I'd like us to build a mapping quadcopter for the integrator who equips quarries. He sets up each aircraft for one customer's site: he loads the flight plan, fits the camera or the customer's own sensor, and trains one person there to fly it. They photograph the pit and the stockpiles from above and work out volumes. Expect 60 a year. I want to build it for under €3,500 including the camera.

The camera is already chosen: a mirrorless with a 16 mm lens, about 110 x 63 x 60 mm and 300 g, with a 1/4-20 socket in its base and an 8 V supply. It looks straight down, and nothing of the aircraft may show in the picture. Some customers will fly a 500 g sensor instead, so the payload has to come off by hand, and so does the battery. His chargers are for 21.6 V packs. We need 51 minutes of hover with the camera on, at a take-off mass of 3.5 kg. Pit edges are gusty, so full thrust should be at least 1.8 times the weight. The radio has to reach 2 km.

It travels in a case with 550 x 550 x 330 mm inside, propellers off. It lands on loose stone, so keep the camera and battery at least 100 mm off the ground. There is dust everywhere, and it will sometimes get caught in a shower on the way home. How you make it and who supplies what is up to you.

---

**What 51 minutes asks for**

Hover time sets most of this aircraft, so I start there. At 3.5 kg each of four rotors lifts 3.5 x 9.81 / 4 = 8.6 N. A 381 mm (15 inch) propeller sweeps 0.114 m², and the ideal power is 8.6^1.5 / √(2 x 1.225 x 0.114) = 48 W, or 190 W for four. With losses in blades, motors and controllers, and about 8 W for camera and electronics, I plan on 400 W.

The chargers fix six cells in series. Five in parallel, 30 cells of 3.5 Ah, hold 30 x 3.6 x 3.5 = 378 Wh. Ninety per cent of that lasts 340 / 400 = 0.85 h, which is 51 minutes. Four in parallel save 288 g, but their 272 usable Wh at 352 W last only 46 minutes.

Power goes with one over the diameter, so 12 inch propellers would need 500 W and last 41 minutes. The case has room for 17 inch ones on longer arms, and they would save power. But with the same gap between the discs the aircraft would be 539 mm wide over its feet, which leaves 5 mm a side for padding; with 15 inches there are 31 mm. At 380 rpm/V the motor gives 0.025 N m an ampere: 0.25 N m at 10 A and 0.40 N m at its 16 A peak. For a full thrust of 17.5 N I estimate that the 15 inch propeller takes 213 W at 5,700 rpm, or 0.36 N m. That is within the peak, so I keep 15 inches and a direct drive. The blades fold on their hubs and straighten as they spin.

A stabilised camera mount would add perhaps 250 g. That alone raises hover to 444 W and cuts it to 46 minutes. The camera is therefore fixed to look down, and the pictures tilt with the aircraft.

**A flat body with the weight slung below**

Thirty cells lying in one layer cover 30 x 65 x 18.4 = 35,900 mm². That is nearly a whole 192 mm square, with no room for electronics. So the body stays flat, 34 mm high and 192 mm over its corners, and holds only electronics and arm roots. The battery hangs below, behind the camera, on two 10 x 8 mm tubes 122 mm apart. The camera slides out to the front and the battery to the rear, so neither has to pass the other.

The pods sit 314 mm from the middle. In plan the blade tips then clear the body's corners by about 3.5 mm, and neighbouring discs are about 60 mm apart. Each pod leans 3 degrees inward at the top, with its leg in line. That moves each foot 13 mm outward for a loss of 0.14 per cent of thrust.

**Tubes, plates and nylon**

At 60 aircraft a year the price decides the process. There are 21 different nylon pieces. If a simple mould costs €4,000, moulding them takes €84,000, or €1,400 an aircraft in the first year. I have them laser-sintered in PA12 instead, with brass inserts wherever a screw is undone again. Sintering also gives undercuts, ribs and spring latches without extra tools.

Arms, legs, rails, floor, deck and aerial stand are phenolic laminate: tube sawn to length, and 2 mm sheet routed to shape. It costs less than carbon fibre and is less stiff, so I check the arm. It is 22 mm outside with a 1 mm wall. Even if only the inner clamp held it, full thrust would put 17.5 x 245 = 4,290 N mm on the section with the clamp's cross hole. Its modulus is about 260 mm³, so the stress is 16 MPa, and up to three times that at the hole's edge, where such laminate takes around 100. A 4 g landing on all four feet puts 36 N on each, 209 mm out from the corner block: 23 MPa in the plain tube. A landing on one foot first is still to be worked out. At an assumed 7 GPa the tip rises 1.7 mm from the corner block. With about 0.18 kg out there it rings near 38 Hz, below the 67 Hz of the rotors in hover. The rotors pass through that on run-up, which has to be tried.

The rails carry about 2.3 kg over 152 mm between saddles. With all of it at mid-span in a 4 g landing, each sees 45 x 152 / 4 = 1,710 N mm, or 30 MPa.

Each arm is gripped by a split clamp between floor and deck, with taper pegs that stop it rolling, and is bonded in a corner block and in its pod. The motor stands on a milled aluminium seat. Its screws clamp through aluminium sleeves in the nylon, so no plastic creeps under them. The feet are moulded EPDM, the one mould I pay for, because they need to grip and give.

**Keeping the camera still, and letting it go**

The rotors shake at 67 Hz in hover, and the blades pass at twice that. The camera's dock rides on four silicone balls: two of 5 N/mm in front and two of 1.5 N/mm behind. With 0.44 kg on 13 N/mm it bounces at √(13,000 / 0.44) / 2π = 27 Hz, well below both. The firm pair sits near the camera because most of the weight is there. Behind it the cradle has 5.3 mm to the battery's mesh.

The cradle slides on a dovetail with 0.3 mm of play and locks with a printed spring latch. A fingertip lifts the latch through a hole in the cradle. The latch is 42 mm long and 3 mm thick; at its full 4.5 degrees the strain at the root is about 0.8 per cent. The battery has two latches of the same length and thickness, and either is meant to hold it alone. But on all three latches the load pushes on the hook, to one side of the latch's middle, which bends the latch open, so their grip in a hard landing has to be worked out. Four spring contacts connect the payload as it slides home.

**Current, wires and air**

Hover draws 400 / 21.6 = 18.5 A. I allow 65 A for seconds, which is the cells' 13 A burst limit; the flight controller then holds it to 50 A. The path is copper bus bars, a 125 A fuse, 12 AWG leads and a 90 A plug at the rear. Nothing in it switches, so no protection circuit can cut the motors in flight. Pulling the plug cuts everything.

Phase wires run inside the arms, past a nylon lining at the pod and a rubber bush at the root. The compass hangs in the front right leg, far from the battery current. The satellite antenna lies under the plastic lid. Two whip aerials hang upright behind the rear right corner, clear of the battery's way out.

The body breathes downward, through four meshed vents in its floor, one beside each speed controller, and the lid sits on foam.

**Putting it together**

The power electronics go on the floor plate as one soldered harness. Then come the arms with their pods, legs and motors, and the deck. The frame is tightened with its motor seats on a levelling jig, and only then are the corner blocks glued through their ports, so the glue locks in a true frame. The loaded rails come up from below and are held by screws from inside the body; then come the panels, radios and lid. Propellers go on after calibration, and camera and battery last. In service the lid, panels, propellers, camera and battery come off with screws or by hand. A broken arm means cutting glue.

**Against the brief**

- Mass 3.5 kg: missed on my estimate. The pieces add up to about 3.7 kg, still to be weighed.
- Hover 51 minutes: reached only at 3.5 kg and with no reserve, if the planned 400 W proves right when measured. At 3.7 kg it is 435 W and 47 minutes, so missed. These 200 g are a third of the nylon, about 0.6 kg by estimate, and its walls are thin already. So the solid pieces must be hollowed, and deck and feet lightened too; what each can lose has to be worked out.
- Thrust 1.8 times the weight: not shown yet, and for seconds only. By estimate 70 N gives 2.0 at 3.5 kg, 1.9 at 3.7 kg and 1.8 with the 500 g sensor, at 3.9 kg, which leaves no margin until the aircraft is lighter. Once the current is held to 50 A, a nearly empty pack at 18 V gives about 1.7, 1.6 and 1.5, a miss. The limit acts only after 10 s; whether that outlasts the gusts at his pits is still to be asked, and if not, the cells must be rated for more current. Until then 65 A at 18 V give 1,170 W, where 1.8 takes 400 x 1.8^1.5 = 966 W at 3.5 kg, 1,050 W at 3.7 kg and 1,140 W at 3.9 kg. For now the limit stays at the cells' rating, but a bench test must show that a nearly empty pack gives this power for 10 s and stays cool enough. The propellers are still to be tested on a stand.
- Travel case: met. It is 488 x 488 mm over the feet and 289 mm to the tops of the motor shafts, and the case has 550 x 550 x 330 mm.
- Ground clearance 100 mm: met. The battery tray is at 121 mm and the lens at 124 mm. The two whip aerials hang lower, to 95 and 80 mm, in flexible sheaths.
- Clear picture: met. The lens sees 41 degrees out to the picture's corners, 110 mm from its axis at ground level, and the nearest foot begins about 260 mm from that axis. The battery tray is 38 mm from it and 3 mm lower than the lens, where the view reaches 27 mm at most.
- 500 g sensor, and payload and battery off by hand: provided for; the latches are to be tested. With the sensor, hover falls to about 43 minutes.
- 21.6 V: met, by six cells of 3.6 V. Whether his chargers' plug fits the pack's socket is to be asked. The camera's 8 V: met, with 1 A where it takes 0.4 A.
- Radio 2 km: to be tested. Battery and camera shade the aerials in some directions.
- Dust and a shower: to be tested. The motors are open. Water on the cells can start a fire, and the battery's upright cooling slots let some in even behind the floor's mesh. So they carry that mesh, and the battery's base has two drain holes of 7 x 3.5 mm toward the front, where water runs in forward flight. Its live metal is lacquered before anything covers it, but the cells' vents stay free. The four gas slots above the cells, 20 x 2 mm each, stay open too, so there only the lacquer keeps water from live metal, and each needs a drip edge above it. Silicone seals the arms' outer ends round the motor wires, and the compass is lacquered too, as water then runs down its leg. The feet close the legs below, so each leg still needs a 3 mm drain hole just above its foot. Cooling through the mesh has to be measured. The camera hangs uncovered, and what cover it needs has to be worked out.
- €3,500: not costed; every piece and the assembly must be priced before release. Sintered nylon, sawn laminate tube and a single rubber mould serve it.

Two weak spots remain. With the camera on, the centre of mass lies about 9 mm behind the middle by estimate, so the rear rotors work some 4 per cent harder. And with four rotors, losing one means losing the aircraft. It could kill someone below, so the flight controller keeps it inside a fence over ground cleared of people, with room for its fall. The integrator sets the fence with the site's flight plan, before the first flight there. A pit that cannot be cleared needs a parachute, which costs mass and hover time.

Not yet in the model that follows:

- Lighter nylon, deck and feet: these hold up its release.
- A drain hole in each leg, drilled before the first flight in the open.
- Drip edges over the battery's gas slots, and any cover for the camera.

design.py (build123d, millimetres) builds the pieces and their assembly, and ends with product, the parts list, where each made piece names the folder of its shop programs. Its other words: bodies: what moves as one, the first standing still; joins: how the copies of a body hold; joints: a tree, each at 0 in the pose drawn; stops: copies that meet at the end of a range; cables: drawn only; order: each copy with the way it comes from, and how far; show: about six seconds of the product at work; limbs: a latch, tab or flap that bends as part of its piece; yearly: how many are made in a year; spec: the ratings, loads, sizes and flows of such a product; drives: what moves each axis; tools: tool points with their payload; balances: it walks, flies, swims or balances. Part 1 of 4:

FILE: design.py
"""The front is -y."""
import math

from build123d import *


# Frame
ARM_Z = 249  # the arms' axis over the ground
POD_R = 314  # from the middle to a pod
LEAN = 3  # pods lean inward at the top
ARM_ANGLES = (225, 315, 45, 135)  # rotors 1 to 4: front right, front left, rear left, rear right
SPINS = (1, -1, 1, -1)  # 1 is anticlockwise from above
PROP_ANGLES = (-41, 44, -50, 42)
ARM_D, LEG_D, RAIL_D, TUBE_WALL = 22, 15, 10, 1
ARM_ROOT, ARM_SHORT = 59, 12.5  # the tube starts this far from the middle and ends this far short of the pod's axis
GLUE = 0.15  # bond line
PLAY = 0.2  # round printed pieces
LEAD_IN = 0.5
M25_HOLE, M3_HOLE = 2.9, 3.4
M25_INSERT, M3_INSERT, INSERT_L = 3.5, 4, 4

# Body
BODY_H, PLATE = 34, 2
HALF, FACE = 96, 71  # to the front face, and half its width
WAIST = 79
FLANK = FACE - (HALF - WAIST)  # half the length of the waist
RIM = 1.5  # of a corner block, round the plates
CORNER_BACK = 102  # a corner block's inner face along the arm
CORNER_SCREW = (111.5, 12.5)  # along and across the arm
PANEL_T, PANEL_RELIEF, PANEL_BORDER = 3, 1.5, 1.3
END_PANEL, SIDE_PANEL = 69.5, 52.3  # half lengths
PANEL_SCREW_IN, PANEL_SCREW_Z = 4, 8
CELL_PITCH, CELL_RIB = 10, 1.3  # honeycomb
LID_H, LID_ARCH, LID_WALL, LID_INSET, LID_EDGE, LID_CORNER = 16, 570, 1.6, 0.6, 4.5, 5
GASKET_T, GASKET_FITTED = 1.5, 1  # foam in the seam under the lid
LID_SCREW_X, LID_SCREW_UP = 34.5, 4.5
LUG_W, LUG_D, LUG_ROOT = 9, 6, 5
CLAMP_R, CLAMP_T, CLAMP_W, CLAMP_BOLT, CLAMP_GAP, CLAMP_PEG = 69, 10, 36, 14.3, 0.6, 7
PEG_D, PEG_H = 3, PLATE - PLAY  # pegs that place printed pieces on the plates
PEG_HOLE, ARM_PEG = 3.5, (3.58, 3, 1.5)  # reamed in the arm, and the clamp's taper peg that wedges in it: root, tip, length
PRESS_NUT, PRESS_SHANK = (6.3, 1.5), (4.2, 0.9)
GLUE_RING, GLUE_PORT_D, GLUE_PORT_OUT = (25, 2), 2.4, 13.3
FLOOR_Z, BODY_TOP = ARM_Z - BODY_H / 2, ARM_Z + BODY_H / 2
FLOOR_TOP, DECK_Z = FLOOR_Z + PLATE, BODY_TOP - PLATE
CORE_H = BODY_H - 2 * PLATE

# Pod, leg and foot, along the pod's axis from the arm
POD_D, POD_H = 32, 26
COLLAR_D, COLLAR_OUT = 24.5, 19.5
POD_BORE, POD_PLUG_L, POD_THROAT, POD_MOUTH, POD_FLARE = 16.5, 24, 9, 16.6, 7
POD_KEY, NOTCH_IN = (2.92, 2.1, 2), 1  # taper keys wedge in two notches of the arm's end and set the pod upright: root, tip, length
POD_SCREW_R, POD_EDGE = 12, 0.3
BOLT_SLEEVE, SLEEVE_HOLE, POD_SLEEVE_L, CONE_SLEEVE_L = (5, 3.2), 5.2, 23, 10  # aluminium sleeves, bonded in pod and cone, take the screws' clamp
PROUD = 0.2  # the metal stands so far out of the nylon under motor seat and washers
CONE_H, CONE_END_D, LEG_SOCKET = 28, 17.8, 23.5
CONE_SPIGOT, CONE_WASHER = 2, (6, 0.5)
CONE_TURNS = (-135, -45, -135, -45)  # cone, seat and motor on their pod: the cone's two screws face front and rear
STEM_L, STEM_W, STEM_T, STEM_EARS, STEM_TURN, COMPASS = 120, 9, 2, (21, 2), 135, (9, 24, 3)
LEAD_SLANT, LEAD_SLOT, LEAD_OUT = 25, 5.6, 8.7  # way of the motor leads, and how far from the axis they leave the seat
SEAT_T, SEAT_BORE, SEAT_SLOT_END = 3, 8, 11
SEAT_BOSS_D, SEAT_BOSS_H = BOLT_SLEEVE[0], POD_H + PROUD - POD_SLEEVE_L
SEAT_BOSS_PLAY = 0.25  # round each boss, so that all three enter a printed pod
FOOT_D, FOOT_H, FOOT_SOLE_D, FOOT_TOP_D, FOOT_GRIP = 27, 31, 19, 21, 0.6
FOOT_GROOVES, FOOT_GROOVE_R, FOOT_EDGE = (7.5, 22.5), 1.4, 1
FOOT_DOWN = (ARM_Z - FOOT_SOLE_D / 2 * math.sin(math.radians(LEAN))) / math.cos(math.radians(LEAN))
LEG_TOP = -POD_H / 2 - CONE_H + LEG_SOCKET
LEG_L = 223
SEAT_Z = POD_H / 2 + PROUD
MOTOR_Z = SEAT_Z + SEAT_T

# Motor, from its mounting face
MOTOR_D, MOTOR_H, MOTOR_BASE_D, MOTOR_BASE_T, MOTOR_PCD = 44.4, 19.5, 30, 3, 19
STATOR_D, STATOR_H, STATOR_Z, TEETH, POLES, SPOKES = 40, 6, 5, 18, 24, 6
BELL_Z, BELL_RIM = 4.3, 12
AIR_GAP, MAGNET_T, MAGNET_GAP = 0.3, 0.8, 1.4  # the magnets are bonded in the bell's steel ring, which carries their flux from pole to pole
MAGNET_WEB = 0.2  # joins the magnets to one piece
BELL_BORE = STATOR_D + 2 * (AIR_GAP + MAGNET_T)
SHAFT_D, BEARING_D, BEARING_W, BEARING_Z, BEARING_TUBE = 4, 9, 4, (1.8, 8.8), 12  # 684 bearings
CLIP_T = 0.6
HUB_SCREW = 6  # propeller seat: two M3, 12 apart

# Propeller
PROP_D = 381
PIVOT, HUB_END_R, HUB_MID_R, HUB_BLEND = 16, 6.3, 9.3, 12
YOKE_T, COVER_T, HUB_EDGE = 2.5, 2, 1.5
HUB_TURN, POST_TURN = 35, -50  # hub screws and posts from the blades' line, the way the propeller turns
POST_D, ACCESS_D, COVER_EYE, PIVOT_BOSS = 5, 6.2, 2.5, (6, 2.5)
ROOT_D, ROOT_T = 12, 4
SHIM_D, SHIM_T, SLEEVE_D, SLEEVE_BORE, SLEEVE_EDGE = 10, 0.5, 4.5, 3.02, 0.2
WAVE_FITTED = 0.5  # the screw is tight on the sleeve, and a wave washer, 1 high when free, sets the friction with about 60 N
POST_H = ROOT_T + 2 * SHIM_T + WAVE_FITTED
YOKE_Z = MOTOR_Z + MOTOR_H
BLADE_Z = YOKE_Z + YOKE_T + SHIM_T + ROOT_T / 2
COVER_Z = YOKE_Z + YOKE_T + POST_H
FOLD = (-113.6, 115.7)  # back until the blade meets the yoke, forward until its neck meets a hub screw's head
# From the pivot: station, leading edge, trailing edge, height of each, thickness
BLADE_ROWS = ((4, 5.5, -5.5, 0, 0, 3.4), (9, 5.8, -6, 0.3, -0.6, 3.4), (16, 6.4, -10.5, 1.2, -4, 3.3), (26, 7, -18.5, 1.8, -8, 3.1), (39, 7.2, -23, 2, -9, 2.9), (54, 7.2, -24.5, 2, -8, 2.7), (70, 7, -22, 1.9, -5.6, 2.4), (89, 6.6, -18, 1.8, -3.4, 2.1), (108, 6.1, -15.5, 1.7, -2.1, 1.8), (127, 5.6, -14, 1.6, -1.3, 1.6), (146, 5, -13, 1.5, -0.8, 1.4), (162, 4.5, -12.5, 1.2, -0.7, 1.2))
WINGLET_ROWS = ((162, 4.5, -12.5, 1.2, -0.7, 1.2), (166, 2.5, -12.8, 0.2, -1.5, 1.2), (170, -3.5, -14, -2.8, -3.9, 1.2), (PROP_D / 2 - PIVOT - 0.6, -11, -15.5, -6.6, -7.1, 1))

# Rails and saddles
RAIL_X, RAIL_Z, RAIL_L = 61, 217.5, 186
EYE_R = 9.5
SADDLE_OUT, SADDLE_D, SADDLE_BAR_D, SADDLE_CAP_X, SADDLE_SLIT = 94, 18, 12, 41, 0.8
STRAP_SLOT, STRAP_SLOT_X, STRAP_SLOT_DOWN, STRAP_SLOT_EDGE = (23.5, 2.5), 25, 4.2, 0.4
HANGER_X, HANGER_Y = 52, 88.5
SADDLE_EDGE = 1
SPACER_SEAT = 1.5
SPACER_D, SPACER_H = 6, FLOOR_Z - RAIL_Z - EYE_R + SPACER_SEAT
RAIL_EYE_R, RAIL_EYE_W = 9, 8  # of the dock frame and the cage
PINCH_IN, PINCH_UP, PINCH_LUG = 10.5, 4, 4  # a pinch eye's screw from the rail, its head above the rail, and the lug round it

# Payload mount
CRADLE_HALF, CRADLE_FRONT, CRADLE_Z, CRADLE_T, CRADLE_CORNER = 72, -95, 196, 8.5, 4
CHEEK_T, CHEEK_LOW, CHEEK_POST, CHEEK_BLEND = 6, 137, 24, 5
BRACE_W, BRACE_SEAM, BRACE_TAIL, BRACE_SCREW_UP = 7, 188, 3, 4.5
BRACE_TENON = (3, 5, 6)
TENON_END_PLAY = 0.5  # before and behind the tenon: the post places the brace, and the tenon is glued by its flanks
WALL_T = 4  # behind the camera's base
DOVETAIL_HALF, DOVETAIL_LAND, DOVETAIL_FLANK, DOVETAIL_H, DOVETAIL_FRONT, DOVETAIL_PLAY = 30, 1.3, 3.2, 5.5, -90, 0.3  # flanks at 45 degrees
DOVETAIL_LEAD, NOSE_TAPER, MOUTH_FLARE, DOVETAIL_RAMP = 8, 3, 2.5, 1.5  # lead-in of tongue and groove: its length, sideways on each, and in height
LATCH_W, LATCH_T, LATCH_L, LATCH_HOOK, LATCH_GAP = 14, 3, 42, 2.5, 0.5  # spring latches of dock and tray
LATCH_LIFT = 4.5  # degrees, to let go
GRIP_HOLE, GRIP_LIP = (26, 18), 3
BALL_D, BALL_H, BALL_NECK, BALL_HEAD, BALL_SEAT = 14, 10, 7, (10, 1.5), 2  # damping balls, as the payload presses them
BALL_ROWS = ((41, -67), (36, 14))  # x and y of a firm pair, 5 N/mm each, and of a soft pair, 1.5 N/mm, over the battery: on them 0.44 kg bounce at 27 Hz and nod at 12 to 16
SWAY = 2.5  # room round all that rides on the balls
WEB_T, FRAME_BAR, FRAME_RIB, FRAME_PINCH_Y = 3, (6, 6), (2, 9), -50
CONTACT_X, CONTACT_Y, CONTACT, CONTACT_H = 18, -56, (14, 8), 9
CAMERA_AT = (14, -58, 157)  # the lens axis at the body's front
CAMERA_W, CAMERA_H, CAMERA_T, CAMERA_LEFT, GRIP_OUT, MOUNT_OUT = 109.6, 62.8, 27, 38, 9.5, 6
TRIPOD_UP, TRIPOD_D, TRIPOD_PITCH, TRIPOD_DEPTH = 8, 6.35, 1.27, 5.5  # 1/4-20 UNC, ISO 1222
TRIPOD_SCREW_L, TRIPOD_GRIP = 6.35, 2  # the screw stands 4.35 into the camera
SHUTTER_AT, FILM_BUTTON_AT, FLASH_BUTTON_AT, FLASH_HALF = (-53, 1), (-62.5, 19), (24, 19), 13
SCREEN_HINGE = (-36, 16)  # the seams at its two ends
LENS_D, LENS_L, FOCUS_RING, FILTER_D = 62, 26.5, (6.5, 16), 49
BAYONET = (46, 49, 1.5)  # E-mount: throat, over the claws, their thickness; the claws are one ring
SHUTTER_STEM = (4, 6, 2)
USB, USB_PLUG, USB_Y, USB_UP = (6.9, 1.8, 5), (9, 10, 6), CONTACT_Y - CAMERA_AT[1], 14  # micro USB
COUPLER, COUPLER_AT, COUPLER_BOSS = (31.8, 18.5, 45), (-50.5, 10.5), (6, 6, 4)  # NP-FW50 battery bay
CAMERA_BASE = CAMERA_AT[1] + CAMERA_H / 2
CRADLE_TOP, CRADLE_BACK = CRADLE_Z + CRADLE_T, CAMERA_BASE + WALL_T
GROOVE_Z = CRADLE_TOP - DOVETAIL_H

# Battery and its cage
CAGE_Y, CAGE_L, CAGE_HALF, CAGE_T, CAGE_Z, CAGE_TOP = 28, 96, 63, 3, 121.5, 210
CAGE_RELIEF, CAGE_RELIEF_Z = 3, (130, 208)  # the sides' ends are set back, so that the cradle has over 5 to swing in
CAGE_EYES = (20, 44)  # plain ones, and those that pinch the rail
LEDGE_W, FOAM, FOAM_FITTED = 7, (5, 70, 2), 1.4  # foam strips press the battery from above and from both sides
TRAY_T, TRAY_BEAM, TRAY_RIB, CAGE_SCREW_Y = 8, 8, 4, 44
TRAY_LIP, TRAY_LATCH_X, TRAY_TAB = (3, 3.5), 22, 15
CELL_D, CELL_L, CELL_CAP, SERIES, PARALLEL = 18.4, 65, (8, 0.3), 6, 5  # flat-top 18650 cells
CELL_BORE, GROUP_WALL, HOLDER_H, HOLDER_IN, HOLDER_SLOT, HOLDER_HOLE = 18.7, 0.8, 5, 0.8, 9, 6.4
BASE_PEG_PLAY = 0.4  # round each peg of the base, so that all four enter the printed holder
CELL_STEP, GROUP_STEP = CELL_BORE, CELL_BORE + GROUP_WALL
CASE_WALL, HOLDER_RIM, CASE_CORNER, HEADROOM = 1.2, 1.3, 6, 8
STRIP_T, STRIP_W, BUS_T, BUS_TAB, WELD_WINDOW = 0.3, 12, 0.8, 11, (6, 8)
CASE_W, CASE_L = (SERIES - 1) * GROUP_STEP + CELL_BORE + 2 * HOLDER_RIM, PARALLEL * CELL_STEP + 2 * HOLDER_RIM
CASE_H = CASE_WALL + 2 * STRIP_T + CELL_L + HEADROOM
PACK_Y, PACK_Z = CAGE_Y - CAGE_L / 2 + TRAY_LIP[0] + CASE_L / 2, CAGE_Z + TRAY_T
PACK_TOP = PACK_Z + CASE_H + CASE_WALL
HANDLE_OUT, HANDLE_W, HANDLE_T = 22, 8, 3.5
PACK_LEAD_X, DATA_LEAD_X, BALANCE_SOCKET, BALANCE_Y = 23, 12, (20, 6, 7), 36
PACK_LEAD_D, DATA_LEAD_D = 4, 3  # 12 AWG, and a twisted pair
PACK_GROMMET, PACK_VENT, PACK_VENT_X = (6, PACK_LEAD_D, CASE_WALL, 8, 1), (20, 2), 38
CELL_VENT = (46, 8)  # before and behind each gap between the groups
CELL_MESH = (14, 50, 0.3)  # over each of these slots
BASE_DRAIN, BASE_DRAIN_X = (7, 3.5), 18  # between two strips, and beside the tray's rib
CELLS_Z = PACK_Z + CASE_WALL + STRIP_T
STRIPS_TOP = CELLS_Z + CELL_L + STRIP_T
PROTECTION, PROTECTION_PARTS, PROTECTION_POST, PROTECTION_UP = (84, 22, 1.6), (68, 22, 4.5), 5.5, 1.5
PACK_SHEET = (72, 86, 0.5)
FUSE, FUSE_TAGS, FUSE_X = (11, 10, 5), (25, 8, 0.8), -32.5

# Electrics
BOARD, BOARD_CORNER, BOARD_T, BOARD_HOLES, BOARD_UP = 68, 4, 1.6, 45, 5  # holes on the 45 square
OUT_PADS = ((30, -14), (30, -20))  # plus and minus, for each speed controller in turn
BATTERY_PADS = ((-5.5, 28.5), (5.5, 28.5))
AVIONICS_PLUG_X, PAYLOAD_PLUG_X = -2, 12
STANDOFF_H, SHELF, SHELF_T = 10, 52, 2
DAMPER, AUTOPILOT = (10, 10, 3), (38, 55, 16)
ESC, ESC_R, TAPE_T = (22, 40, 8), 63, 1
TAPE = (18, 30)
ANTENNA, ANTENNA_Y = (40, 40, 10), -65
RADIO, LOGGER, DECK_UNIT_X = (28, 50, 8), (28, 56, 8), 54
RECEIVER, RECEIVER_Y = (20, 40, 8), 64
AERIALS, AERIAL_LENGTHS = ((-92, 146), (-74, 108)), (135, 150)  # 868 MHz and 2.4 GHz: they hang upright behind the rear right corner, outside the battery's way
AERIAL_D, AERIAL_TIP_D, AERIAL_FOOT, AERIAL_STUD, AERIAL_HOLE = 9, 6, 20, (6, 7), 6.4
STAND_EAR, STAND_EYE = 5, 8
COAX_D, COAX_X, COAX_GROMMET = 1.8, -46, (6, 4, PANEL_T - PANEL_RELIEF, 9, 1.5)
DECK_WINDOW, FLOOR_VENT, FLOOR_VENT_R, FLOOR_INLET_Y = (72, 76), (10, 30), 43, -82
MESH, MESH_PITCH, MESH_OPENING = (16, 36, 0.3), 2, 1.4
FLOOR_GROMMET, GROMMET_AT = (12, 8, PLATE, 16, 2), (PAYLOAD_PLUG_X, -43)  # the payload lead's plug passes it
XT90, XT90_FLANGE, XT90_SCREW, XT90_UP, XT90_IN, XT90_PLUG_L = (22, 11), (40, 14, 2), 15.5, 4.5, 14, 18
PLUG_GRIP = 0.04
SOCKET_POST, SOCKET_POST_BOLT, SOCKET_POST_TIE, SOCKET_POST_PEG = (8, 14), 9.5, 3, 6
SOCKET_WINDOW, SOCKET_Y = (38, 12.5), HALF - PANEL_T - XT90_FLANGE[2]  # the socket's flange lies behind the rear panel
BUTTON_X, BUTTON_D = 32, 12
BOARD_Z = FLOOR_TOP + BOARD_UP
BOARD_TOP = BOARD_Z + BOARD_T
SHELF_Z = BOARD_TOP + STANDOFF_H
AUTOPILOT_Z = SHELF_Z + SHELF_T + DAMPER[2]

UP = (Align.CENTER, Align.CENTER, Align.MIN)
DOWN = (Align.CENTER, Align.CENTER, Align.MAX)
QUADRANTS = ((-1, -1), (1, -1), (1, 1), (-1, 1))


def turned(x, y, angle):
    a = math.radians(angle)
    return x * math.cos(a) - y * math.sin(a), x * math.sin(a) + y * math.cos(a)


def at_arms(along, across):
    return [turned(along, side * across, a) for a in ARM_ANGLES for side in (-1, 1)]


def outline(end, side, lobe):
    """The body seen from above, set in by so much at its ends, at its waist and round its lobes."""
    corner, flank = HALF + FACE - lobe * math.sqrt(2), HALF - FACE - lobe * math.sqrt(2)
    quarter = [(WAIST - side, WAIST - side - flank), ((corner + flank) / 2, (corner - flank) / 2), (corner - HALF + end, HALF - end)]
    half = quarter + [(-x, y) for x, y in reversed(quarter)]
    return half + [(-x, -y) for x, y in half]


def rims(part, radius):
    """The round edges of that radius."""
    return part.edges().filter_by(GeomType.CIRCLE).filter_by(lambda e: abs(e.radius - radius) < 1e-4)


# ---------------------------------------------------------------- body

BOARD_SCREWS = [(x * BOARD_HOLES / 2, y * BOARD_HOLES / 2) for x, y in QUADRANTS]
HANGERS = [(x * HANGER_X, y * HANGER_Y) for x, y in QUADRANTS]
POST_BOLTS = [(x, SOCKET_Y - SOCKET_POST_BOLT) for x in (-XT90_SCREW, XT90_SCREW)]
POST_PEGS = [(x, SOCKET_Y - SOCKET_POST_BOLT) for x in (-SOCKET_POST_PEG, SOCKET_POST_PEG)]
FLOOR_VENTS = [Rot(0, 0, a) * Pos(FLOOR_VENT_R, 0) for a in (0, 90, 180)] + [Pos(0, FLOOR_INLET_Y) * Rot(0, 0, 90)]
THROUGH_BOLTS = at_arms(CLAMP_R, CLAMP_BOLT) + POST_BOLTS
CORNER_SCREWS, CLAMP_PEGS = at_arms(*CORNER_SCREW), at_arms(CLAMP_R, CLAMP_PEG)
PLATE_OUTLINE = outline(PANEL_T + PLAY, PANEL_T + PLAY, RIM + PLAY)
PLATE_CORNER = 2


def peg():
    """Stands on z = 0, for a 3.4 hole in a plate"""
    with BuildPart() as part:
        Cylinder(PEG_D / 2, PEG_H, align=UP)
        chamfer(part.edges().sort_by(Axis.Z)[-1], LEAD_IN)
    return part.part


def make_floor():
    with BuildPart() as floor:
        with BuildSketch() as plan:
            Polygon(*PLATE_OUTLINE, align=None)
            fillet(plan.vertices(), PLATE_CORNER)
            with Locations(*FLOOR_VENTS):  # one beside each speed controller; they look down, out of the rain
                RectangleRounded(*FLOOR_VENT, 4, mode=Mode.SUBTRACT)
        extrude(amount=PLATE)
        with Locations(*CORNER_SCREWS, *HANGERS, *BOARD_SCREWS, *CLAMP_PEGS, *POST_PEGS):
            Hole(M3_HOLE / 2)
        with Locations(*THROUGH_BOLTS):
            Hole(PRESS_SHANK[0] / 2)
        with Locations(GROMMET_AT):
            Hole(FLOOR_GROMMET[0] / 2)
    return floor.part


def make_deck():
    with BuildPart() as deck:
        with BuildSketch() as plan:
            Polygon(*PLATE_OUTLINE, align=None)
            with Locations(*[(x * (LID_SCREW_X + HANGER_X) / 2, y * HALF) for x, y in QUADRANTS]):  # room for the lid's lugs and the hanger screws' key
                Rectangle(HANGER_X - LID_SCREW_X + LUG_W + 4, 26, mode=Mode.SUBTRACT)
            Rectangle(*DECK_WINDOW, mode=Mode.SUBTRACT)
            fillet(plan.vertices(), PLATE_CORNER)
        extrude(amount=PLATE)
        with Locations(*CORNER_SCREWS, *THROUGH_BOLTS, *CLAMP_PEGS):
            Hole(M3_HOLE / 2)
    return deck.part


# The screws of one corner block: the place on the panel's inner face, and the way out
CORNER_PANEL_SCREWS = [Plane(p, z_dir=way) for z in (-PANEL_SCREW_Z, PANEL_SCREW_Z) for p, way in (((END_PANEL - PANEL_SCREW_IN, HALF - PANEL_T, z), (0, 1, 0)), ((WAIST - PANEL_T, SIDE_PANEL - PANEL_SCREW_IN, z), (1, 0, 0)))]
CORNER_PLATE_SCREWS = [Plane((*turned(CORNER_SCREW[0], side * CORNER_SCREW[1], 45), way * CORE_H / 2), z_dir=(0, 0, way)) for way in (-1, 1) for side in (-1, 1)]


def make_corner_block():
    """Alike above and below, so that one piece serves all four corners."""
    end, side, lobe = HALF - PANEL_T, WAIST - PANEL_T, (HALF - FACE) / math.sqrt(2) - RIM
    post, post_end, seam = side - 6, FLANK - 10, END_PANEL + PLAY
    with BuildPart() as block:
        with BuildSketch() as plan:
            Polygon((side, SIDE_PANEL + PLAY), (WAIST, SIDE_PANEL + PLAY), (WAIST, FLANK), (HALF, FACE), (FACE, HALF), (seam, HALF), (seam, end), (seam - 8, end), turned(CORNER_BACK, lobe, 45), turned(CORNER_BACK, -lobe, 45),
                    (WAIST, FLANK + 2), (side - 2, FLANK + 2), (post, FLANK - 2), (post, post_end), (side, post_end), align=None)
            fillet(plan.vertices().filter_by(lambda v: max(v.X, v.Y) > HALF - 0.01 and min(v.X, v.Y) > FACE - 0.01), 1.5)
        extrude(amount=BODY_H / 2, both=True)
        with BuildSketch(Plane.XY.offset(CORE_H / 2), Plane.XY.offset(-BODY_H / 2)):  # rebates for deck and floor
            Polygon(*outline(PANEL_T, PANEL_T, RIM), align=None)
        extrude(amount=PLATE, mode=Mode.SUBTRACT)
        along_arm = Plane((0, 0, 0), x_dir=(-1, 1, 0), z_dir=(1, 1, 0))
        with BuildSketch(along_arm):
            Circle(ARM_D / 2 + GLUE)
        extrude(amount=2 * HALF, mode=Mode.SUBTRACT)
        chamfer(rims(block, ARM_D / 2 + GLUE), LEAD_IN)
        with Locations(along_arm.offset(CORNER_SCREW[0] - GLUE_RING[1])):  # epoxy goes in by one port and shows at the other, once the frame holds block and arm in place
            Cylinder(GLUE_RING[0] / 2, GLUE_RING[1], align=DOWN, mode=Mode.SUBTRACT)
            with Locations((-GLUE_PORT_OUT, 0), (GLUE_PORT_OUT, 0)):
                Cylinder(GLUE_PORT_D / 2, CORNER_SCREW[0] - CORNER_BACK, align=DOWN, mode=Mode.SUBTRACT)
        with Locations(*CORNER_PANEL_SCREWS):
            Cylinder(M25_INSERT / 2, INSERT_L + 2.5, align=DOWN, mode=Mode.SUBTRACT)
        with Locations(*CORNER_PLATE_SCREWS):
            Cylinder(M3_INSERT / 2, INSERT_L + 1, align=DOWN, mode=Mode.SUBTRACT)
    return block.part


def honeycomb(half, pads=None):
    """The cells of a panel, cut off at its border and round its screws."""
    rise, count = CELL_PITCH * math.sqrt(3) / 2, int(half // CELL_PITCH) + 1
    with BuildSketch() as cells:
        with Locations(*[((k + (row + 1) % 2 / 2) * CELL_PITCH, row * rise) for row in range(-2, 3) for k in range(-count - 1, count + 1)]):
            RegularPolygon((CELL_PITCH - CELL_RIB) / 2, 6, major_radius=False, rotation=30)
        Rectangle(2 * (half - PANEL_BORDER), BODY_H - 2 * PANEL_BORDER, mode=Mode.INTERSECT)
        with GridLocations(2 * (half - PANEL_SCREW_IN), 2 * PANEL_SCREW_Z, 2, 2):
            Circle(3, mode=Mode.SUBTRACT)
        if pads:
            add(pads, mode=Mode.SUBTRACT)
    return Sketch([cell for cell in cells.faces() if cell.area > 5])


def rear_pads():
    """Plain lands for the battery socket, the arming button and the aerials' grommet"""
    with BuildSketch() as pads:
        with Locations((0, XT90_UP + 4)):
            RectangleRounded(XT90_FLANGE[0] + 4, XT90_FLANGE[1] + 11, 2)
        with Locations((-BUTTON_X, 0), (-COAX_X, 0)):
            Circle(BUTTON_D / 2 + 3)
    return pads.sketch


LUG_FACE = -(LID_INSET + LID_WALL + PLAY)  # behind the panel's outer face


def panel(half, lugs=False, sockets=False):
    """Its outer face lies on z = 0, and y is up. Every cell has a closed floor."""
    cells = honeycomb(half, rear_pads() if sockets else None)
    with BuildPart() as part:
        Box(2 * half, BODY_H, PANEL_T, align=DOWN)
        extrude(cells, amount=PANEL_RELIEF, dir=(0, 0, -1), mode=Mode.SUBTRACT)
        with GridLocations(2 * (half - PANEL_SCREW_IN), 2 * PANEL_SCREW_Z, 2, 2):
            Hole(M25_HOLE / 2)
        if lugs:  # for the lid's screws
            with BuildSketch(Plane.XY.offset(-PANEL_RELIEF)):
                with Locations((-LID_SCREW_X, BODY_H / 2), (LID_SCREW_X, BODY_H / 2)):
                    Rectangle(LUG_W, LUG_ROOT, align=(Align.CENTER, Align.MAX))
            extrude(amount=LUG_FACE - LUG_D + PANEL_RELIEF)
            with BuildSketch(Plane.XY.offset(LUG_FACE)):
                with Locations((-LID_SCREW_X, BODY_H / 2 + LID_SCREW_UP), (LID_SCREW_X, BODY_H / 2 + LID_SCREW_UP)):
                    Circle(LUG_W / 2)
                    Rectangle(LUG_W, LID_SCREW_UP, align=(Align.CENTER, Align.MAX))
                    Circle(M3_INSERT / 2, mode=Mode.SUBTRACT)
            extrude(amount=-LUG_D)
        if sockets:
            with BuildSketch():
                with Locations((0, XT90_UP)):
                    RectangleRounded(*SOCKET_WINDOW, 2)
                with Locations((-BUTTON_X, 0)):
                    Circle(BUTTON_D / 2 + PLAY)
            extrude(amount=-PANEL_T, mode=Mode.SUBTRACT)
            with Locations((-COAX_X, 0)):
                CounterBoreHole(COAX_GROMMET[0] / 2, COAX_GROMMET[3] / 2 + 1, PANEL_RELIEF)
    return part.part


def make_front_panel():
    return panel(END_PANEL, lugs=True)


def make_rear_panel():
    return panel(END_PANEL, lugs=True, sockets=True)


def make_side_panel():
    return panel(SIDE_PANEL)


def make_socket_post():
    """A fork between floor and deck: the battery socket drops into it, ready wired, and it takes the plug's pull; its face is y = 0"""
    with BuildPart() as post:
        Box(2 * XT90_SCREW + SOCKET_POST[0], SOCKET_POST[1], CORE_H, align=(Align.CENTER, Align.MAX, Align.CENTER))
        fillet(post.edges().filter_by(Axis.Z), 1)
        with Locations((0, 0, SOCKET_POST_TIE)):
            Box(2 * XT90_SCREW - SOCKET_POST[0], 2 * SOCKET_POST[1], CORE_H, mode=Mode.SUBTRACT)
        chamfer(post.edges().filter_by(Axis.Y).group_by(Axis.Z)[-1].filter_by(lambda e: abs(e.center().X) < XT90_SCREW), 1)
        with Locations(*[(x, -SOCKET_POST_BOLT) for x, _ in POST_BOLTS]):
            Hole(M3_HOLE / 2)
        with Locations(*[Plane((x, 0, XT90_UP), z_dir=(0, 1, 0)) for x, _ in POST_BOLTS]):
            Cylinder(M3_INSERT / 2, INSERT_L + 2, align=DOWN, mode=Mode.SUBTRACT)
        with Locations(*[(x, -SOCKET_POST_BOLT, -CORE_H / 2) for x, _ in POST_PEGS]):
            add(peg(), rotation=(180, 0, 0))
    return post.part


def lid_plan(wall):
    """The lid seen from above, or with a wall the room in it."""
    inset = LID_INSET + wall
    with BuildSketch() as plan:
        Polygon(*outline(inset, inset, inset), align=None)
        fillet(plan.vertices().filter_by(lambda v: abs(abs(v.X) - WAIST + inset) < 0.01), 4 + wall)
        fillet(plan.vertices().filter_by(lambda v: abs(v.Y) > FACE - 4), LID_CORNER - wall)
    return plan.sketch


def lid_body(wall):
    with BuildPart() as body:
        extrude(lid_plan(wall), amount=2 * LID_H, dir=(0, 0, 1))
        with Locations((0, 0, LID_H - LID_ARCH)):
            Cylinder(LID_ARCH - wall, 3 * HALF, rotation=(90, 0, 0), mode=Mode.INTERSECT)
        fillet(body.faces().sort_by(Axis.Z)[-1].edges(), LID_EDGE - wall)
    return body.part


def make_lid():
    with BuildPart() as lid:
        add(lid_body(0))
        add(lid_body(LID_WALL), mode=Mode.SUBTRACT)
        split(bisect_by=Plane.XY.offset(GASKET_FITTED))
        with BuildSketch(Plane.XZ):
            with Locations((-LID_SCREW_X, LID_SCREW_UP), (LID_SCREW_X, LID_SCREW_UP)):
                Circle(M3_HOLE / 2)
        extrude(amount=HALF, both=True, mode=Mode.SUBTRACT)
    return lid.part


def make_lid_gasket():
    """Stuck on the lid's rim, and drawn at its free thickness."""
    with BuildPart() as gasket:
        with BuildSketch():
            add(lid_plan(0))
            add(lid_plan(LID_WALL), mode=Mode.SUBTRACT)
        extrude(amount=GASKET_T)
    return gasket.part


def make_clamp_half():
    """The arm runs along x through the origin; a taper peg sets its roll with no play, and two pegs place the half on its plate"""
    with BuildPart() as half:
        with BuildSketch(Plane.YZ):
            with Locations((0, CLAMP_GAP / 2)):
                Rectangle(CLAMP_W, (CORE_H - CLAMP_GAP) / 2, align=(Align.CENTER, Align.MIN))
            Circle(ARM_D / 2, mode=Mode.SUBTRACT)
        extrude(amount=CLAMP_T / 2, both=True)
        fillet(half.edges().filter_by(Axis.Z), 2)
        chamfer(rims(half, ARM_D / 2), LEAD_IN)
        with Locations((0, 0, ARM_D / 2)):
            Cone(ARM_PEG[1] / 2, ARM_PEG[0] / 2, ARM_PEG[2], align=DOWN)
            Cylinder(ARM_PEG[0] / 2, 1, align=UP)
        with Locations((0, -CLAMP_BOLT), (0, CLAMP_BOLT)):
            Hole(M3_HOLE / 2)
        with Locations((0, -CLAMP_PEG, CORE_H / 2), (0, CLAMP_PEG, CORE_H / 2)):
            add(peg())
    return half.part


# ---------------------------------------------------------------- arm, pod and leg

ARM_L = POD_R - ARM_SHORT - ARM_ROOT
ARM_HOLES = (CLAMP_R - ARM_ROOT, ARM_L - NOTCH_IN)  # upright and right through: for the clamp's pegs, and the notches for the pod's keys


def tube(d, length, wall=TUBE_WALL):
    with BuildPart() as part:
        with BuildSketch(Plane.YZ):
            Circle(d / 2)
            Circle(d / 2 - wall, mode=Mode.SUBTRACT)
        extrude(amount=length)
    return part.part


def make_arm():
    with BuildPart() as arm:
        add(tube(ARM_D, ARM_L))
        with Locations(*[(x, 0) for x in ARM_HOLES]):
            Hole(PEG_HOLE / 2)
    return arm.part


def make_leg():
    return tube(LEG_D, LEG_L)


def make_rail():
    return tube(RAIL_D, RAIL_L)


def make_pod():
    """The arm is bonded between collar and plug; the plug lines its end, so that the leads touch only nylon. The motor's seat stands on three bonded sleeves."""
    inward = Plane((0, 0, 0), x_dir=(0, 1, 0), z_dir=(-math.cos(math.radians(LEAN)), 0, math.sin(math.radians(LEAN))))
    groove, plug = ARM_D / 2 + GLUE, ARM_D / 2 - TUBE_WALL - GLUE
    with BuildPart() as pod:
        Cylinder(POD_D / 2, POD_H)
        chamfer(rims(pod, POD_D / 2), POD_EDGE)
        with Locations(inward):
            Cylinder(COLLAR_D / 2, COLLAR_OUT, align=UP)
        split(bisect_by=Plane.XY.offset(POD_H / 2), keep=Keep.BOTTOM)
        with Locations(inward.offset(ARM_SHORT)):
            Cylinder(groove, POD_D, align=UP, mode=Mode.SUBTRACT)
            Cylinder(plug, POD_PLUG_L, align=UP)
        with BuildSketch(Plane(inward.offset(ARM_SHORT).location * Rot(90, 0, 0))):  # keys
            Polygon((-POD_KEY[0] / 2, 0), (POD_KEY[0] / 2, 0), (POD_KEY[1] / 2, POD_KEY[2]), (-POD_KEY[1] / 2, POD_KEY[2]), align=None)
        extrude(amount=groove + GLUE / 2, both=True)
        with Locations(inward.offset(ARM_SHORT)):  # way of the leads
            Cylinder(POD_THROAT / 2, ARM_SHORT, align=DOWN, mode=Mode.SUBTRACT)
            Cone(POD_THROAT / 2, POD_MOUTH / 2, POD_FLARE, align=UP, mode=Mode.SUBTRACT)
            with Locations((0, 0, POD_FLARE)):
                Cylinder(POD_MOUTH / 2, POD_PLUG_L, align=UP, mode=Mode.SUBTRACT)
        chamfer([rims(pod, r).sort_by(Axis.X)[0] for r in (plug, POD_MOUTH / 2)], LEAD_IN)
        Hole(POD_BORE / 2)
        with PolarLocations(POD_SCREW_R, 4, 45):  # three of them take sleeves, as the pod is left or right
            Hole(SLEEVE_HOLE / 2)
        with BuildSketch(Plane.XY.offset(POD_H / 2)):  # the seat's bosses stand in three ends of this cross, and the motor's leads come down the fourth
            with PolarLocations(0, 2, 45, 180):
                SlotCenterToCenter(2 * POD_SCREW_R, SEAT_BOSS_D + 2 * SEAT_BOSS_PLAY)
        extrude(amount=PROUD - SEAT_BOSS_H, mode=Mode.SUBTRACT)
        ends = pod.faces().filter_by(Plane.XY).sort_by(Axis.Z)
        chamfer([edge for end in (ends[0], ends[-1]) for wire in end.inner_wires() for edge in wire.edges()], POD_EDGE)
    return pod.part


CONE_SCREWS, POD_SCREW = ((-POD_SCREW_R, 0), (POD_SCREW_R, 0)), (0, -POD_SCREW_R)
SEAT_SCREWS = (*CONE_SCREWS, POD_SCREW)


def make_cone():
    """Its spigot enters the pod, and two bolts run through the sleeves of cone and pod into the motor's seat: they clamp only metal."""
    socket, bore, spigot = LEG_D / 2 + GLUE, LEG_D / 2 - TUBE_WALL + PLAY / 2, POD_BORE / 2 - PLAY
    with BuildPart() as cone:
        with BuildSketch(Plane.XZ):
            with BuildLine():
                flank = TangentArc((POD_D / 2, -0.3), (CONE_END_D / 2, -CONE_H), tangent=(0, -1))
                Polyline(flank @ 1, (socket + 0.3, -CONE_H), (socket, 0.3 - CONE_H), (socket, LEG_SOCKET - CONE_H), (bore, LEG_SOCKET - CONE_H), (bore, CONE_SPIGOT - LEAD_IN), (bore + LEAD_IN, CONE_SPIGOT),
                         (spigot - LEAD_IN, CONE_SPIGOT), (spigot, CONE_SPIGOT - LEAD_IN), (spigot, 0), (POD_D / 2 - 0.3, 0), flank @ 0)
            make_face()
        revolve(axis=Axis.Z)
        with Locations(POD_SCREW):  # the head of the pod's screw clocks it
            Cylinder(2.95, 3.3, align=DOWN, mode=Mode.SUBTRACT)
        with Locations(*[(x, y, PROUD - CONE_SLEEVE_L) for x, y in CONE_SCREWS]):
            Cylinder(CONE_WASHER[0] / 2 + 0.3, CONE_H, align=DOWN, mode=Mode.SUBTRACT)
            Cylinder(SLEEVE_HOLE / 2, CONE_SLEEVE_L, align=UP, mode=Mode.SUBTRACT)
        chamfer(rims(cone, SLEEVE_HOLE / 2).group_by(Axis.Z)[-1], POD_EDGE)
        with Locations((0, 0, -STEM_EARS[1])):  # for the ears of the compass stem
            Box(STEM_EARS[0] + 2 * PLAY, STEM_T + 2 * PLAY, STEM_EARS[1] + CONE_SPIGOT, rotation=(0, 0, STEM_TURN), align=UP, mode=Mode.SUBTRACT)
    return cone.part


def make_compass_stem():
    """Hangs the compass in a leg, far from every current; the pod shuts its ears in the cone"""
    with BuildPart() as stem:
        with BuildSketch(Plane.XZ):
            Rectangle(*STEM_EARS, align=(Align.CENTER, Align.MAX))
            Rectangle(STEM_W, STEM_L, align=(Align.CENTER, Align.MAX))
        extrude(amount=STEM_T / 2, both=True)
        with Locations((0, 0, -STEM_L)):
            Cylinder(LEG_D / 2 - TUBE_WALL - PLAY, STEM_T, align=DOWN)
        chamfer(stem.edges().sort_by(Axis.Z)[0], 1)
    return stem.part


FOOT_BORE_Z = FOOT_DOWN + LEG_TOP - LEG_L


def make_foot():
    with BuildPart() as foot:
        with BuildSketch(Plane.XZ):
            with BuildLine():
                barrel = ThreePointArc((FOOT_SOLE_D / 2 + 0.8, 0.8), (FOOT_D / 2, FOOT_H / 2), (FOOT_TOP_D / 2, FOOT_H))
                Polyline(barrel @ 1, (LEG_D / 2 + LEAD_IN, FOOT_H), ((LEG_D - FOOT_GRIP) / 2, FOOT_H - 1), ((LEG_D - FOOT_GRIP) / 2, FOOT_BORE_Z), (0, FOOT_BORE_Z), (0, 0), (FOOT_SOLE_D / 2, 0), barrel @ 0)
            make_face()
            with Locations(*[barrel @ (z / FOOT_H) for z in FOOT_GROOVES]):
                Circle(FOOT_GROOVE_R, mode=Mode.SUBTRACT)
        revolve(axis=Axis.Z)
        fillet(rims(foot, FOOT_TOP_D / 2).sort_by(Axis.Z)[-1], FOOT_EDGE)
    return foot.part


MOTOR_SCREWS = [turned(MOTOR_PCD / 2, 0, a) for a in (45, 135, 225, 315)]
SINK_D = 6.8  # for ISO 10642 M3


def make_motor_seat():
    """Three bosses place it in the pod, bear on the sleeves and give each screw 2 d of thread."""
    with BuildPart() as seat:
        with BuildSketch() as plan:
            Circle(POD_D / 2)
            Circle(SEAT_BORE / 2, mode=Mode.SUBTRACT)
            SlotCenterPoint((0, SEAT_SLOT_END / 2), (0, SEAT_SLOT_END), LEAD_SLOT, mode=Mode.SUBTRACT)
        extrude(amount=SEAT_T)
        with Locations(*SEAT_SCREWS):
            Cylinder(SEAT_BOSS_D / 2, SEAT_BOSS_H, align=DOWN)
            Hole(1.5)  # M3
        with Locations(*[Plane((x, y, 0), z_dir=(0, 0, -1)) for x, y in MOTOR_SCREWS]):
            CounterSinkHole(M3_HOLE / 2, SINK_D / 2, counter_sink_angle=90)
    return seat.part


# ---------------------------------------------------------------- motor, bought as one unit

def make_motor_base():
    top = BEARING_Z[1] + BEARING_W
    with BuildPart() as base:
        with BuildSketch():
            Circle(MOTOR_BASE_D / 2)
            with PolarLocations(10.2, 4):
                RectangleRounded(8, 6.4, 2, mode=Mode.SUBTRACT)
            with Locations(*MOTOR_SCREWS):
                Circle(1.5, mode=Mode.SUBTRACT)
        extrude(amount=MOTOR_BASE_T)
        Cylinder(BEARING_TUBE / 2, top, align=UP)
        Hole(BEARING_D / 2 - 0.5)
        Cylinder(BEARING_D / 2, BEARING_Z[0] + BEARING_W, align=UP, mode=Mode.SUBTRACT)
        with Locations((0, 0, top)):
            Cylinder(BEARING_D / 2, BEARING_W, align=DOWN, mode=Mode.SUBTRACT)
    return base.part


TOOTH_W, TOOTH_FROM, TOOTH_TO = 1.8, 11.5, 18.8


def make_motor_stator():
    with BuildPart() as stator:
        with BuildSketch(Plane.XY.offset(STATOR_Z)):
            Circle(STATOR_D / 2)
            Circle(TOOTH_TO, mode=Mode.SUBTRACT)
            with PolarLocations(TOOTH_TO, TEETH, 180 / TEETH):
                Rectangle(4, 1.4, mode=Mode.SUBTRACT)
            with PolarLocations((TOOTH_FROM + TOOTH_TO) / 2, TEETH):
                Rectangle(TOOTH_TO - TOOTH_FROM + 1, TOOTH_W)
            Circle(TOOTH_FROM)
            Circle(BEARING_TUBE / 2, mode=Mode.SUBTRACT)
        extrude(amount=STATOR_H)
    return stator.part


def make_motor_windings():
    with BuildPart() as coil:
        with BuildSketch(Plane.YZ.offset(TOOTH_FROM + 0.2)):
            with Locations((0, STATOR_Z + STATOR_H / 2)):
                RectangleRounded(3.8, STATOR_H + 3, 1.6)
                Rectangle(TOOTH_W, STATOR_H, mode=Mode.SUBTRACT)
        extrude(amount=TOOTH_TO - TOOTH_FROM - 0.5)
    with BuildPart() as windings:
        with PolarLocations(0, TEETH):
            add(coil.part)
        with BuildSketch(Plane.XY.offset(STATOR_Z - 1.7)):  # the wire from coil to coil
            Circle(TOOTH_FROM + 2)
            Circle(TOOTH_FROM + 1, mode=Mode.SUBTRACT)
        extrude(amount=1)
    return windings.part


def make_motor_magnets():
    with BuildPart() as magnets:
        with BuildSketch(Plane.XY.offset(STATOR_Z - 0.2)):
            Circle(BELL_BORE / 2)
            Circle(STATOR_D / 2 + AIR_GAP, mode=Mode.SUBTRACT)
            with PolarLocations(STATOR_D / 2 + AIR_GAP, POLES):
                Rectangle(2 * (MAGNET_T - MAGNET_WEB), MAGNET_GAP, mode=Mode.SUBTRACT)
        extrude(amount=STATOR_H + 0.4)
    return magnets.part


def make_motor_bell():
    r, under, over, hub = MOTOR_D / 2, BELL_RIM + 1, BELL_RIM + 2.6, 8.5
    with BuildPart() as bell:
        with BuildSketch(Plane.XZ):
            Polygon((SHAFT_D / 2, under - 0.2), (2.7, under - 0.2), (2.7, under), (STATOR_D / 2 - 0.5, under), (STATOR_D / 2 + 0.4, BELL_RIM - 0.5), (BELL_BORE / 2, BELL_RIM - 0.5), (BELL_BORE / 2, BELL_Z), (r, BELL_Z), (r, BELL_RIM),
                    (r - 0.7, BELL_RIM + 0.7), (r - 3.5, over), (hub + 1.5, over), (hub, over + 1.5), (hub, MOTOR_H), (SHAFT_D / 2, MOTOR_H), align=None)
        revolve(axis=Axis.Z)
        with BuildSketch(Plane.XY.offset(BELL_RIM - 1)) as windows:
            Circle(r - 1.4)
            Circle(hub + 1.7, mode=Mode.SUBTRACT)
            with PolarLocations(r / 2, SPOKES):
                Rectangle(r, 2.4, mode=Mode.SUBTRACT)
            fillet(windows.vertices(), 1.2)
        extrude(amount=MOTOR_H, mode=Mode.SUBTRACT)
        with Locations((-HUB_SCREW, 0, MOTOR_H), (HUB_SCREW, 0, MOTOR_H)):
            Cylinder(1.5, 5, align=DOWN, mode=Mode.SUBTRACT)
    return bell.part


def make_motor_shaft():
    with BuildPart() as shaft:
        with Locations((0, 0, 0.4)):
            Cylinder(SHAFT_D / 2, MOTOR_H + YOKE_T + 1, align=UP)
        chamfer(shaft.edges().filter_by(GeomType.CIRCLE), 0.3)
        with BuildSketch(Plane.XY.offset(BEARING_Z[0])):
            Circle(SHAFT_D)
            Circle(1.6, mode=Mode.SUBTRACT)
        extrude(amount=-CLIP_T - 0.05, mode=Mode.SUBTRACT)
    return shaft.part


def ring(d, bore, height):
    with BuildPart() as part:
        Cylinder(d / 2, height, align=UP)
        Hole(bore / 2)
    return part.part


def make_motor_clip():
    with BuildPart() as clip:
        add(ring(7, 3.2, CLIP_T))
        with Locations((2.5, 0)):
            Box(5, 2.7, 2 * CLIP_T, mode=Mode.SUBTRACT)
    return clip.part

def make_bearing_inner_ring():
    return ring(5.6, SHAFT_D, BEARING_W)


def make_bearing_outer_ring():
    return ring(BEARING_D, 5.7, BEARING_W)


# ---------------------------------------------------------------- propeller, bought as one balanced unit

PIVOTS = ((PIVOT, 0), (-PIVOT, 0))
HUB_SCREWS = ((HUB_SCREW, 0), (-HUB_SCREW, 0))  # on the motor's bell
PILOT_D = SHAFT_D + 0.05


def on_hub(angle):
    return [turned(x, y, angle) for x, y in HUB_SCREWS]


def hub_outline():
    with BuildSketch() as shape:
        SlotCenterToCenter(2 * PIVOT, 2 * HUB_END_R)
        Circle(HUB_MID_R)
        fillet(shape.vertices().filter_by(lambda v: 1 < abs(v.X) < HUB_MID_R), HUB_BLEND)
    return shape.sketch


def make_hub_yoke():
    with BuildPart() as yoke:
        extrude(hub_outline(), amount=YOKE_T, dir=(0, 0, 1))
        with Locations(*on_hub(POST_TURN)):
            Cylinder(POST_D / 2, YOKE_T + POST_H, align=UP)
            Hole(1.25)  # M2.5
        with Locations(*PIVOTS):
            Cylinder(PIVOT_BOSS[0] / 2, PIVOT_BOSS[1], align=DOWN)
            Hole(1.5)  # M3
        with Locations(*on_hub(HUB_TURN)):
            Hole(M3_HOLE / 2)
        Hole(PILOT_D / 2)
    return yoke.part


def make_hub_cover():
    with BuildPart() as cover:
        extrude(hub_outline(), amount=COVER_T, dir=(0, 0, 1))
        fillet(cover.faces().sort_by(Axis.Z)[-1].edges(), HUB_EDGE)
        with Locations(*PIVOTS):
            Hole(SLEEVE_BORE / 2)
        with Locations(*on_hub(POST_TURN)):
            Hole(M25_HOLE / 2)
        with Locations(*on_hub(HUB_TURN)):
            Hole(ACCESS_D / 2)
        Hole(COVER_EYE / 2)
    return cover.part


def other_hand(part):
    with BuildPart() as mirrored:
        add(mirror(part, Plane.XZ, mode=Mode.PRIVATE))
    return mirrored.part


def make_clockwise_hub_yoke():
    return other_hand(make_hub_yoke())


def make_clockwise_hub_cover():
    return other_hand(make_hub_cover())


def make_pivot_sleeve():
    with BuildPart() as sleeve:
        add(ring(SLEEVE_D, SLEEVE_BORE, POST_H))
        chamfer(rims(sleeve, SLEEVE_D / 2), SLEEVE_EDGE)
    return sleeve.part


def make_pivot_wave_washer():
    """Drawn flat, at the height to which the cover presses it"""
    return ring(SHIM_D - 1, SLEEVE_D + PLAY, WAVE_FITTED)


def make_pivot_shim():
    return ring(SHIM_D, SLEEVE_D + PLAY, SHIM_T)


def aerofoil(x, lead, trail, lead_z, trail_z, thick):
    """A section across the blade: cambered where it is thin, even where it is stout."""
    nose, chord = Vector(x, lead, lead_z), Vector(0, trail - lead, trail_z - lead_z)
    up = Vector(0, chord.Z, -chord.Y).normalized()
    camber = max(0.05 * chord.length - 0.25 * thick, 0)
    half = lambda s: thick * (1.3 * math.sqrt(s) * (1 - s)) + 0.2 * s
    stations = (1, 0.8, 0.55, 0.3, 0.12, 0.03)
    spot = lambda s, side: nose + chord * s + up * (4 * camber * s * (1 - s) + side * half(s))
    points = [*(spot(s, 1) for s in stations), nose, *(spot(s, -1) for s in reversed(stations))]
    return Face(Wire([Edge.make_spline(points, parameters=list(range(len(points)))), Edge.make_line(points[-1], points[0])]))


def make_anticlockwise_blade():
    with BuildPart() as blade:
        loft([aerofoil(*row) for row in BLADE_ROWS])
        loft([aerofoil(*row) for row in WINGLET_ROWS])
        with BuildSketch():
            SlotCenterPoint((1, 0), (2, 0), ROOT_D)
        extrude(amount=ROOT_T / 2, both=True)
        Hole(SLEEVE_D / 2 + 0.02)
    return blade.part


def make_clockwise_blade():
    return other_hand(make_anticlockwise_blade())


# ---------------------------------------------------------------- rails and payload mount

HANGER_SEAT = INSERT_L + 1  # depth of the seat of a hanger screw's insert


def make_saddle():
    """The rails run along y at z = 0; the outer face is y = 0."""
    with BuildPart() as saddle:
        with BuildSketch(Plane.XZ):
            Rectangle(2 * RAIL_X, EYE_R, align=(Align.CENTER, Align.MAX))
        extrude(amount=-SADDLE_BAR_D)
        with BuildSketch(Plane.XZ):
            with BuildLine():
                shoulder = TangentArc((SADDLE_CAP_X + EYE_R, EYE_R), (SADDLE_CAP_X, 0), tangent=(-1, 0))
                Polyline(shoulder @ 1, (SADDLE_CAP_X, -EYE_R), (RAIL_X, -EYE_R))
                ThreePointArc((RAIL_X, -EYE_R), (RAIL_X + EYE_R, 0), (RAIL_X, EYE_R))
                Line((RAIL_X, EYE_R), shoulder @ 0)
            make_face()
            mirror(about=Plane.YZ)
        extrude(amount=-SADDLE_D)
        chamfer(saddle.faces().sort_by(Axis.Y)[0].edges(), SADDLE_EDGE)
        with BuildSketch(Plane.XZ):
            with Locations((-RAIL_X, 0), (RAIL_X, 0)):
                Circle(RAIL_D / 2)
            with Locations((-STRAP_SLOT_X, -STRAP_SLOT_DOWN), (STRAP_SLOT_X, -STRAP_SLOT_DOWN)):
                SlotOverall(*STRAP_SLOT)
        extrude(amount=-SADDLE_D, mode=Mode.SUBTRACT)
        chamfer(rims(saddle, RAIL_D / 2), LEAD_IN)
        chamfer(saddle.edges().group_by(Axis.Y)[0].filter_by(lambda e: abs(e.center().X) < SADDLE_CAP_X and abs(e.center().Z + STRAP_SLOT_DOWN) < STRAP_SLOT[1]), STRAP_SLOT_EDGE)
        Box(2 * RAIL_X, 3 * SADDLE_D, SADDLE_SLIT, align=UP, mode=Mode.SUBTRACT)  # pinch clamps: the hanger screws narrow these slits until the eyes grip the rails
        with Locations(*[Plane((x, SADDLE_OUT - HANGER_Y, -EYE_R), z_dir=(0, 0, -1)) for x in (-HANGER_X, HANGER_X)]):
            CounterBoreHole(M3_HOLE / 2, M3_INSERT / 2, HANGER_SEAT)
        with Locations(*[(x, SADDLE_OUT - HANGER_Y, EYE_R) for x in (-HANGER_X, HANGER_X)]):  # seats of the red spacers
            Cylinder(SPACER_D / 2 + GLUE, SPACER_SEAT, align=DOWN, mode=Mode.SUBTRACT)
    return saddle.part


SPACER_BORE, SPACER_EDGE = 3.2, 0.3


def make_red_spacer():
    with BuildPart() as spacer:
        add(ring(SPACER_D, SPACER_BORE, SPACER_H))
        chamfer(rims(spacer, SPACER_D / 2), SPACER_EDGE)
    return spacer.part


PINCH_SCREW, PINCH_INSERT = Pos(-PINCH_IN, 0, PINCH_UP), Pos(-PINCH_IN, 0, HANGER_SEAT - RAIL_EYE_R)  # from the rail's axis


def rail_eye(width):
    """A plain eye round a rail that runs along y."""
    with BuildPart() as eye:
        with BuildSketch(Plane.XZ):
            Circle(RAIL_EYE_R)
            Circle(RAIL_D / 2 + PLAY, mode=Mode.SUBTRACT)
        extrude(amount=width / 2, both=True)
        chamfer(rims(eye, RAIL_D / 2 + PLAY), LEAD_IN)
    return eye.part


def pinch_eye():
    """An eye as its screw has drawn it onto the rail; the slit lug looks toward -x"""
    with BuildPart() as eye:
        with BuildSketch(Plane.XZ):
            Circle(RAIL_EYE_R)
            with Locations((0, PINCH_UP)):
                Rectangle(PINCH_IN + PINCH_LUG, PINCH_UP + RAIL_EYE_R, align=(Align.MAX, Align.MAX))
            Circle(RAIL_D / 2, mode=Mode.SUBTRACT)
        extrude(amount=RAIL_EYE_W / 2, both=True)
        chamfer(rims(eye, RAIL_D / 2), LEAD_IN)
        Box(2 * PINCH_IN, RAIL_EYE_W, SADDLE_SLIT, align=(Align.MAX, Align.CENTER, Align.MIN), mode=Mode.SUBTRACT)
        with Locations(PINCH_SCREW):
            Cylinder(3, RAIL_EYE_R, align=UP, mode=Mode.SUBTRACT)
            Hole(M3_HOLE / 2)
        with Locations(PINCH_INSERT):
            Cylinder(M3_INSERT / 2, HANGER_SEAT, align=DOWN, mode=Mode.SUBTRACT)
    return eye.part


FRAME_FRONT, FRAME_BACK, FRAME_LOW = SADDLE_D - SADDLE_OUT, CAGE_Y - CAGE_L / 2 - 3, RAIL_Z - RAIL_EYE_R
BALLS, BALL_Z = [(side * x, y) for x, y in BALL_ROWS for side in (-1, 1)], FRAME_LOW + BALL_SEAT
(FRONT_BALL_X, FRONT_BALL_Y), (_, REAR_BALL_Y) = BALL_ROWS
BALL_ROOM = BALL_D / 2 + SWAY
FRAME_PINCHES = [Pos(x * RAIL_X, FRAME_PINCH_Y, RAIL_Z) * Rot(0, 0, 90 - 90 * x) for x in (-1, 1)]


def make_dock_frame():
    """Clamped on the rails behind the front saddle; the damping balls stand on its two shelves, whose ribbed tails reach back over the battery"""
    inner, end, outer = DOVETAIL_HALF + 0.5, 5, RAIL_X - PINCH_IN - PINCH_LUG - 1
    stop, tail, (rib, high) = FRONT_BALL_Y + BALL_ROOM, REAR_BALL_Y + BALL_ROOM, FRAME_RIB
    corner = (Align.MAX, Align.MIN, Align.MIN)
    with BuildPart() as frame:
        with BuildSketch(Plane.XY.offset(FRAME_LOW)):
            Polygon((inner, FRAME_FRONT), (RAIL_X, FRAME_FRONT), (RAIL_X, FRAME_BACK), (outer, FRAME_BACK), (outer, tail), (inner, tail), align=None)
            with Locations(*BALL_ROWS):
                Circle(BALL_NECK / 2, mode=Mode.SUBTRACT)
            with Locations((RAIL_X - PINCH_IN, FRAME_PINCH_Y)):
                Circle(M3_INSERT / 2, mode=Mode.SUBTRACT)
        extrude(amount=BALL_SEAT)
        with Locations((outer, stop, FRAME_LOW)):
            Box(rib, tail - stop, high, align=corner)
            Box(outer - FRONT_BALL_X + BALL_NECK, rib, DOCK_TOP - FRAME_LOW, align=corner)  # the dock backs onto this as the cradle is pushed home
        with Locations((RAIL_X - RAIL_EYE_R + rib, FRAME_BACK - rib, FRAME_LOW)):
            Box(RAIL_X - RAIL_EYE_R + rib - outer, rib, high - 1, align=corner)
        mirror(about=Plane.YZ)
        with Locations((0, FRAME_FRONT + 1, FRAME_LOW)):
            Box(2 * (SADDLE_CAP_X - 0.5), *FRAME_BAR, align=(Align.CENTER, Align.MAX, Align.MIN))
        with Locations((0, tail, FRAME_LOW)):
            Box(2 * outer, WEB_T, FRAME_BAR[1], align=(Align.CENTER, Align.MIN, Align.MIN))
        with Locations(*[(x, y, RAIL_Z) for x in (-RAIL_X, RAIL_X) for y in (FRAME_FRONT + end / 2, FRAME_BACK - end / 2)]):
            add(rail_eye(end))
        with Locations(*FRAME_PINCHES):
            add(pinch_eye())
    return frame.part


def make_isolator():
    """A hollow ball with a neck and a head at each end; it stands on z = 0"""
    neck, head, bore, low = BALL_NECK / 2, BALL_HEAD[0] / 2, 1.5, -BALL_SEAT - BALL_HEAD[1]
    with BuildPart() as ball:
        with BuildSketch(Plane.XZ):
            with BuildLine():
                ends = [Polyline(*[(r, BALL_H / 2 + side * (z - BALL_H / 2)) for r, z in ((bore, 1), (bore, low), (head - 1, low), (head, low + 1), (head, -BALL_SEAT), (neck, -BALL_SEAT), (neck, 0), (head, 0))]) for side in (1, -1)]
                ThreePointArc(ends[0] @ 1, (BALL_D / 2, BALL_H / 2), ends[1] @ 1)
                ThreePointArc(ends[0] @ 0, (BALL_D / 2 - 1.8, BALL_H / 2), ends[1] @ 0)
            make_face()
        revolve(axis=Axis.Z)
    return ball.part
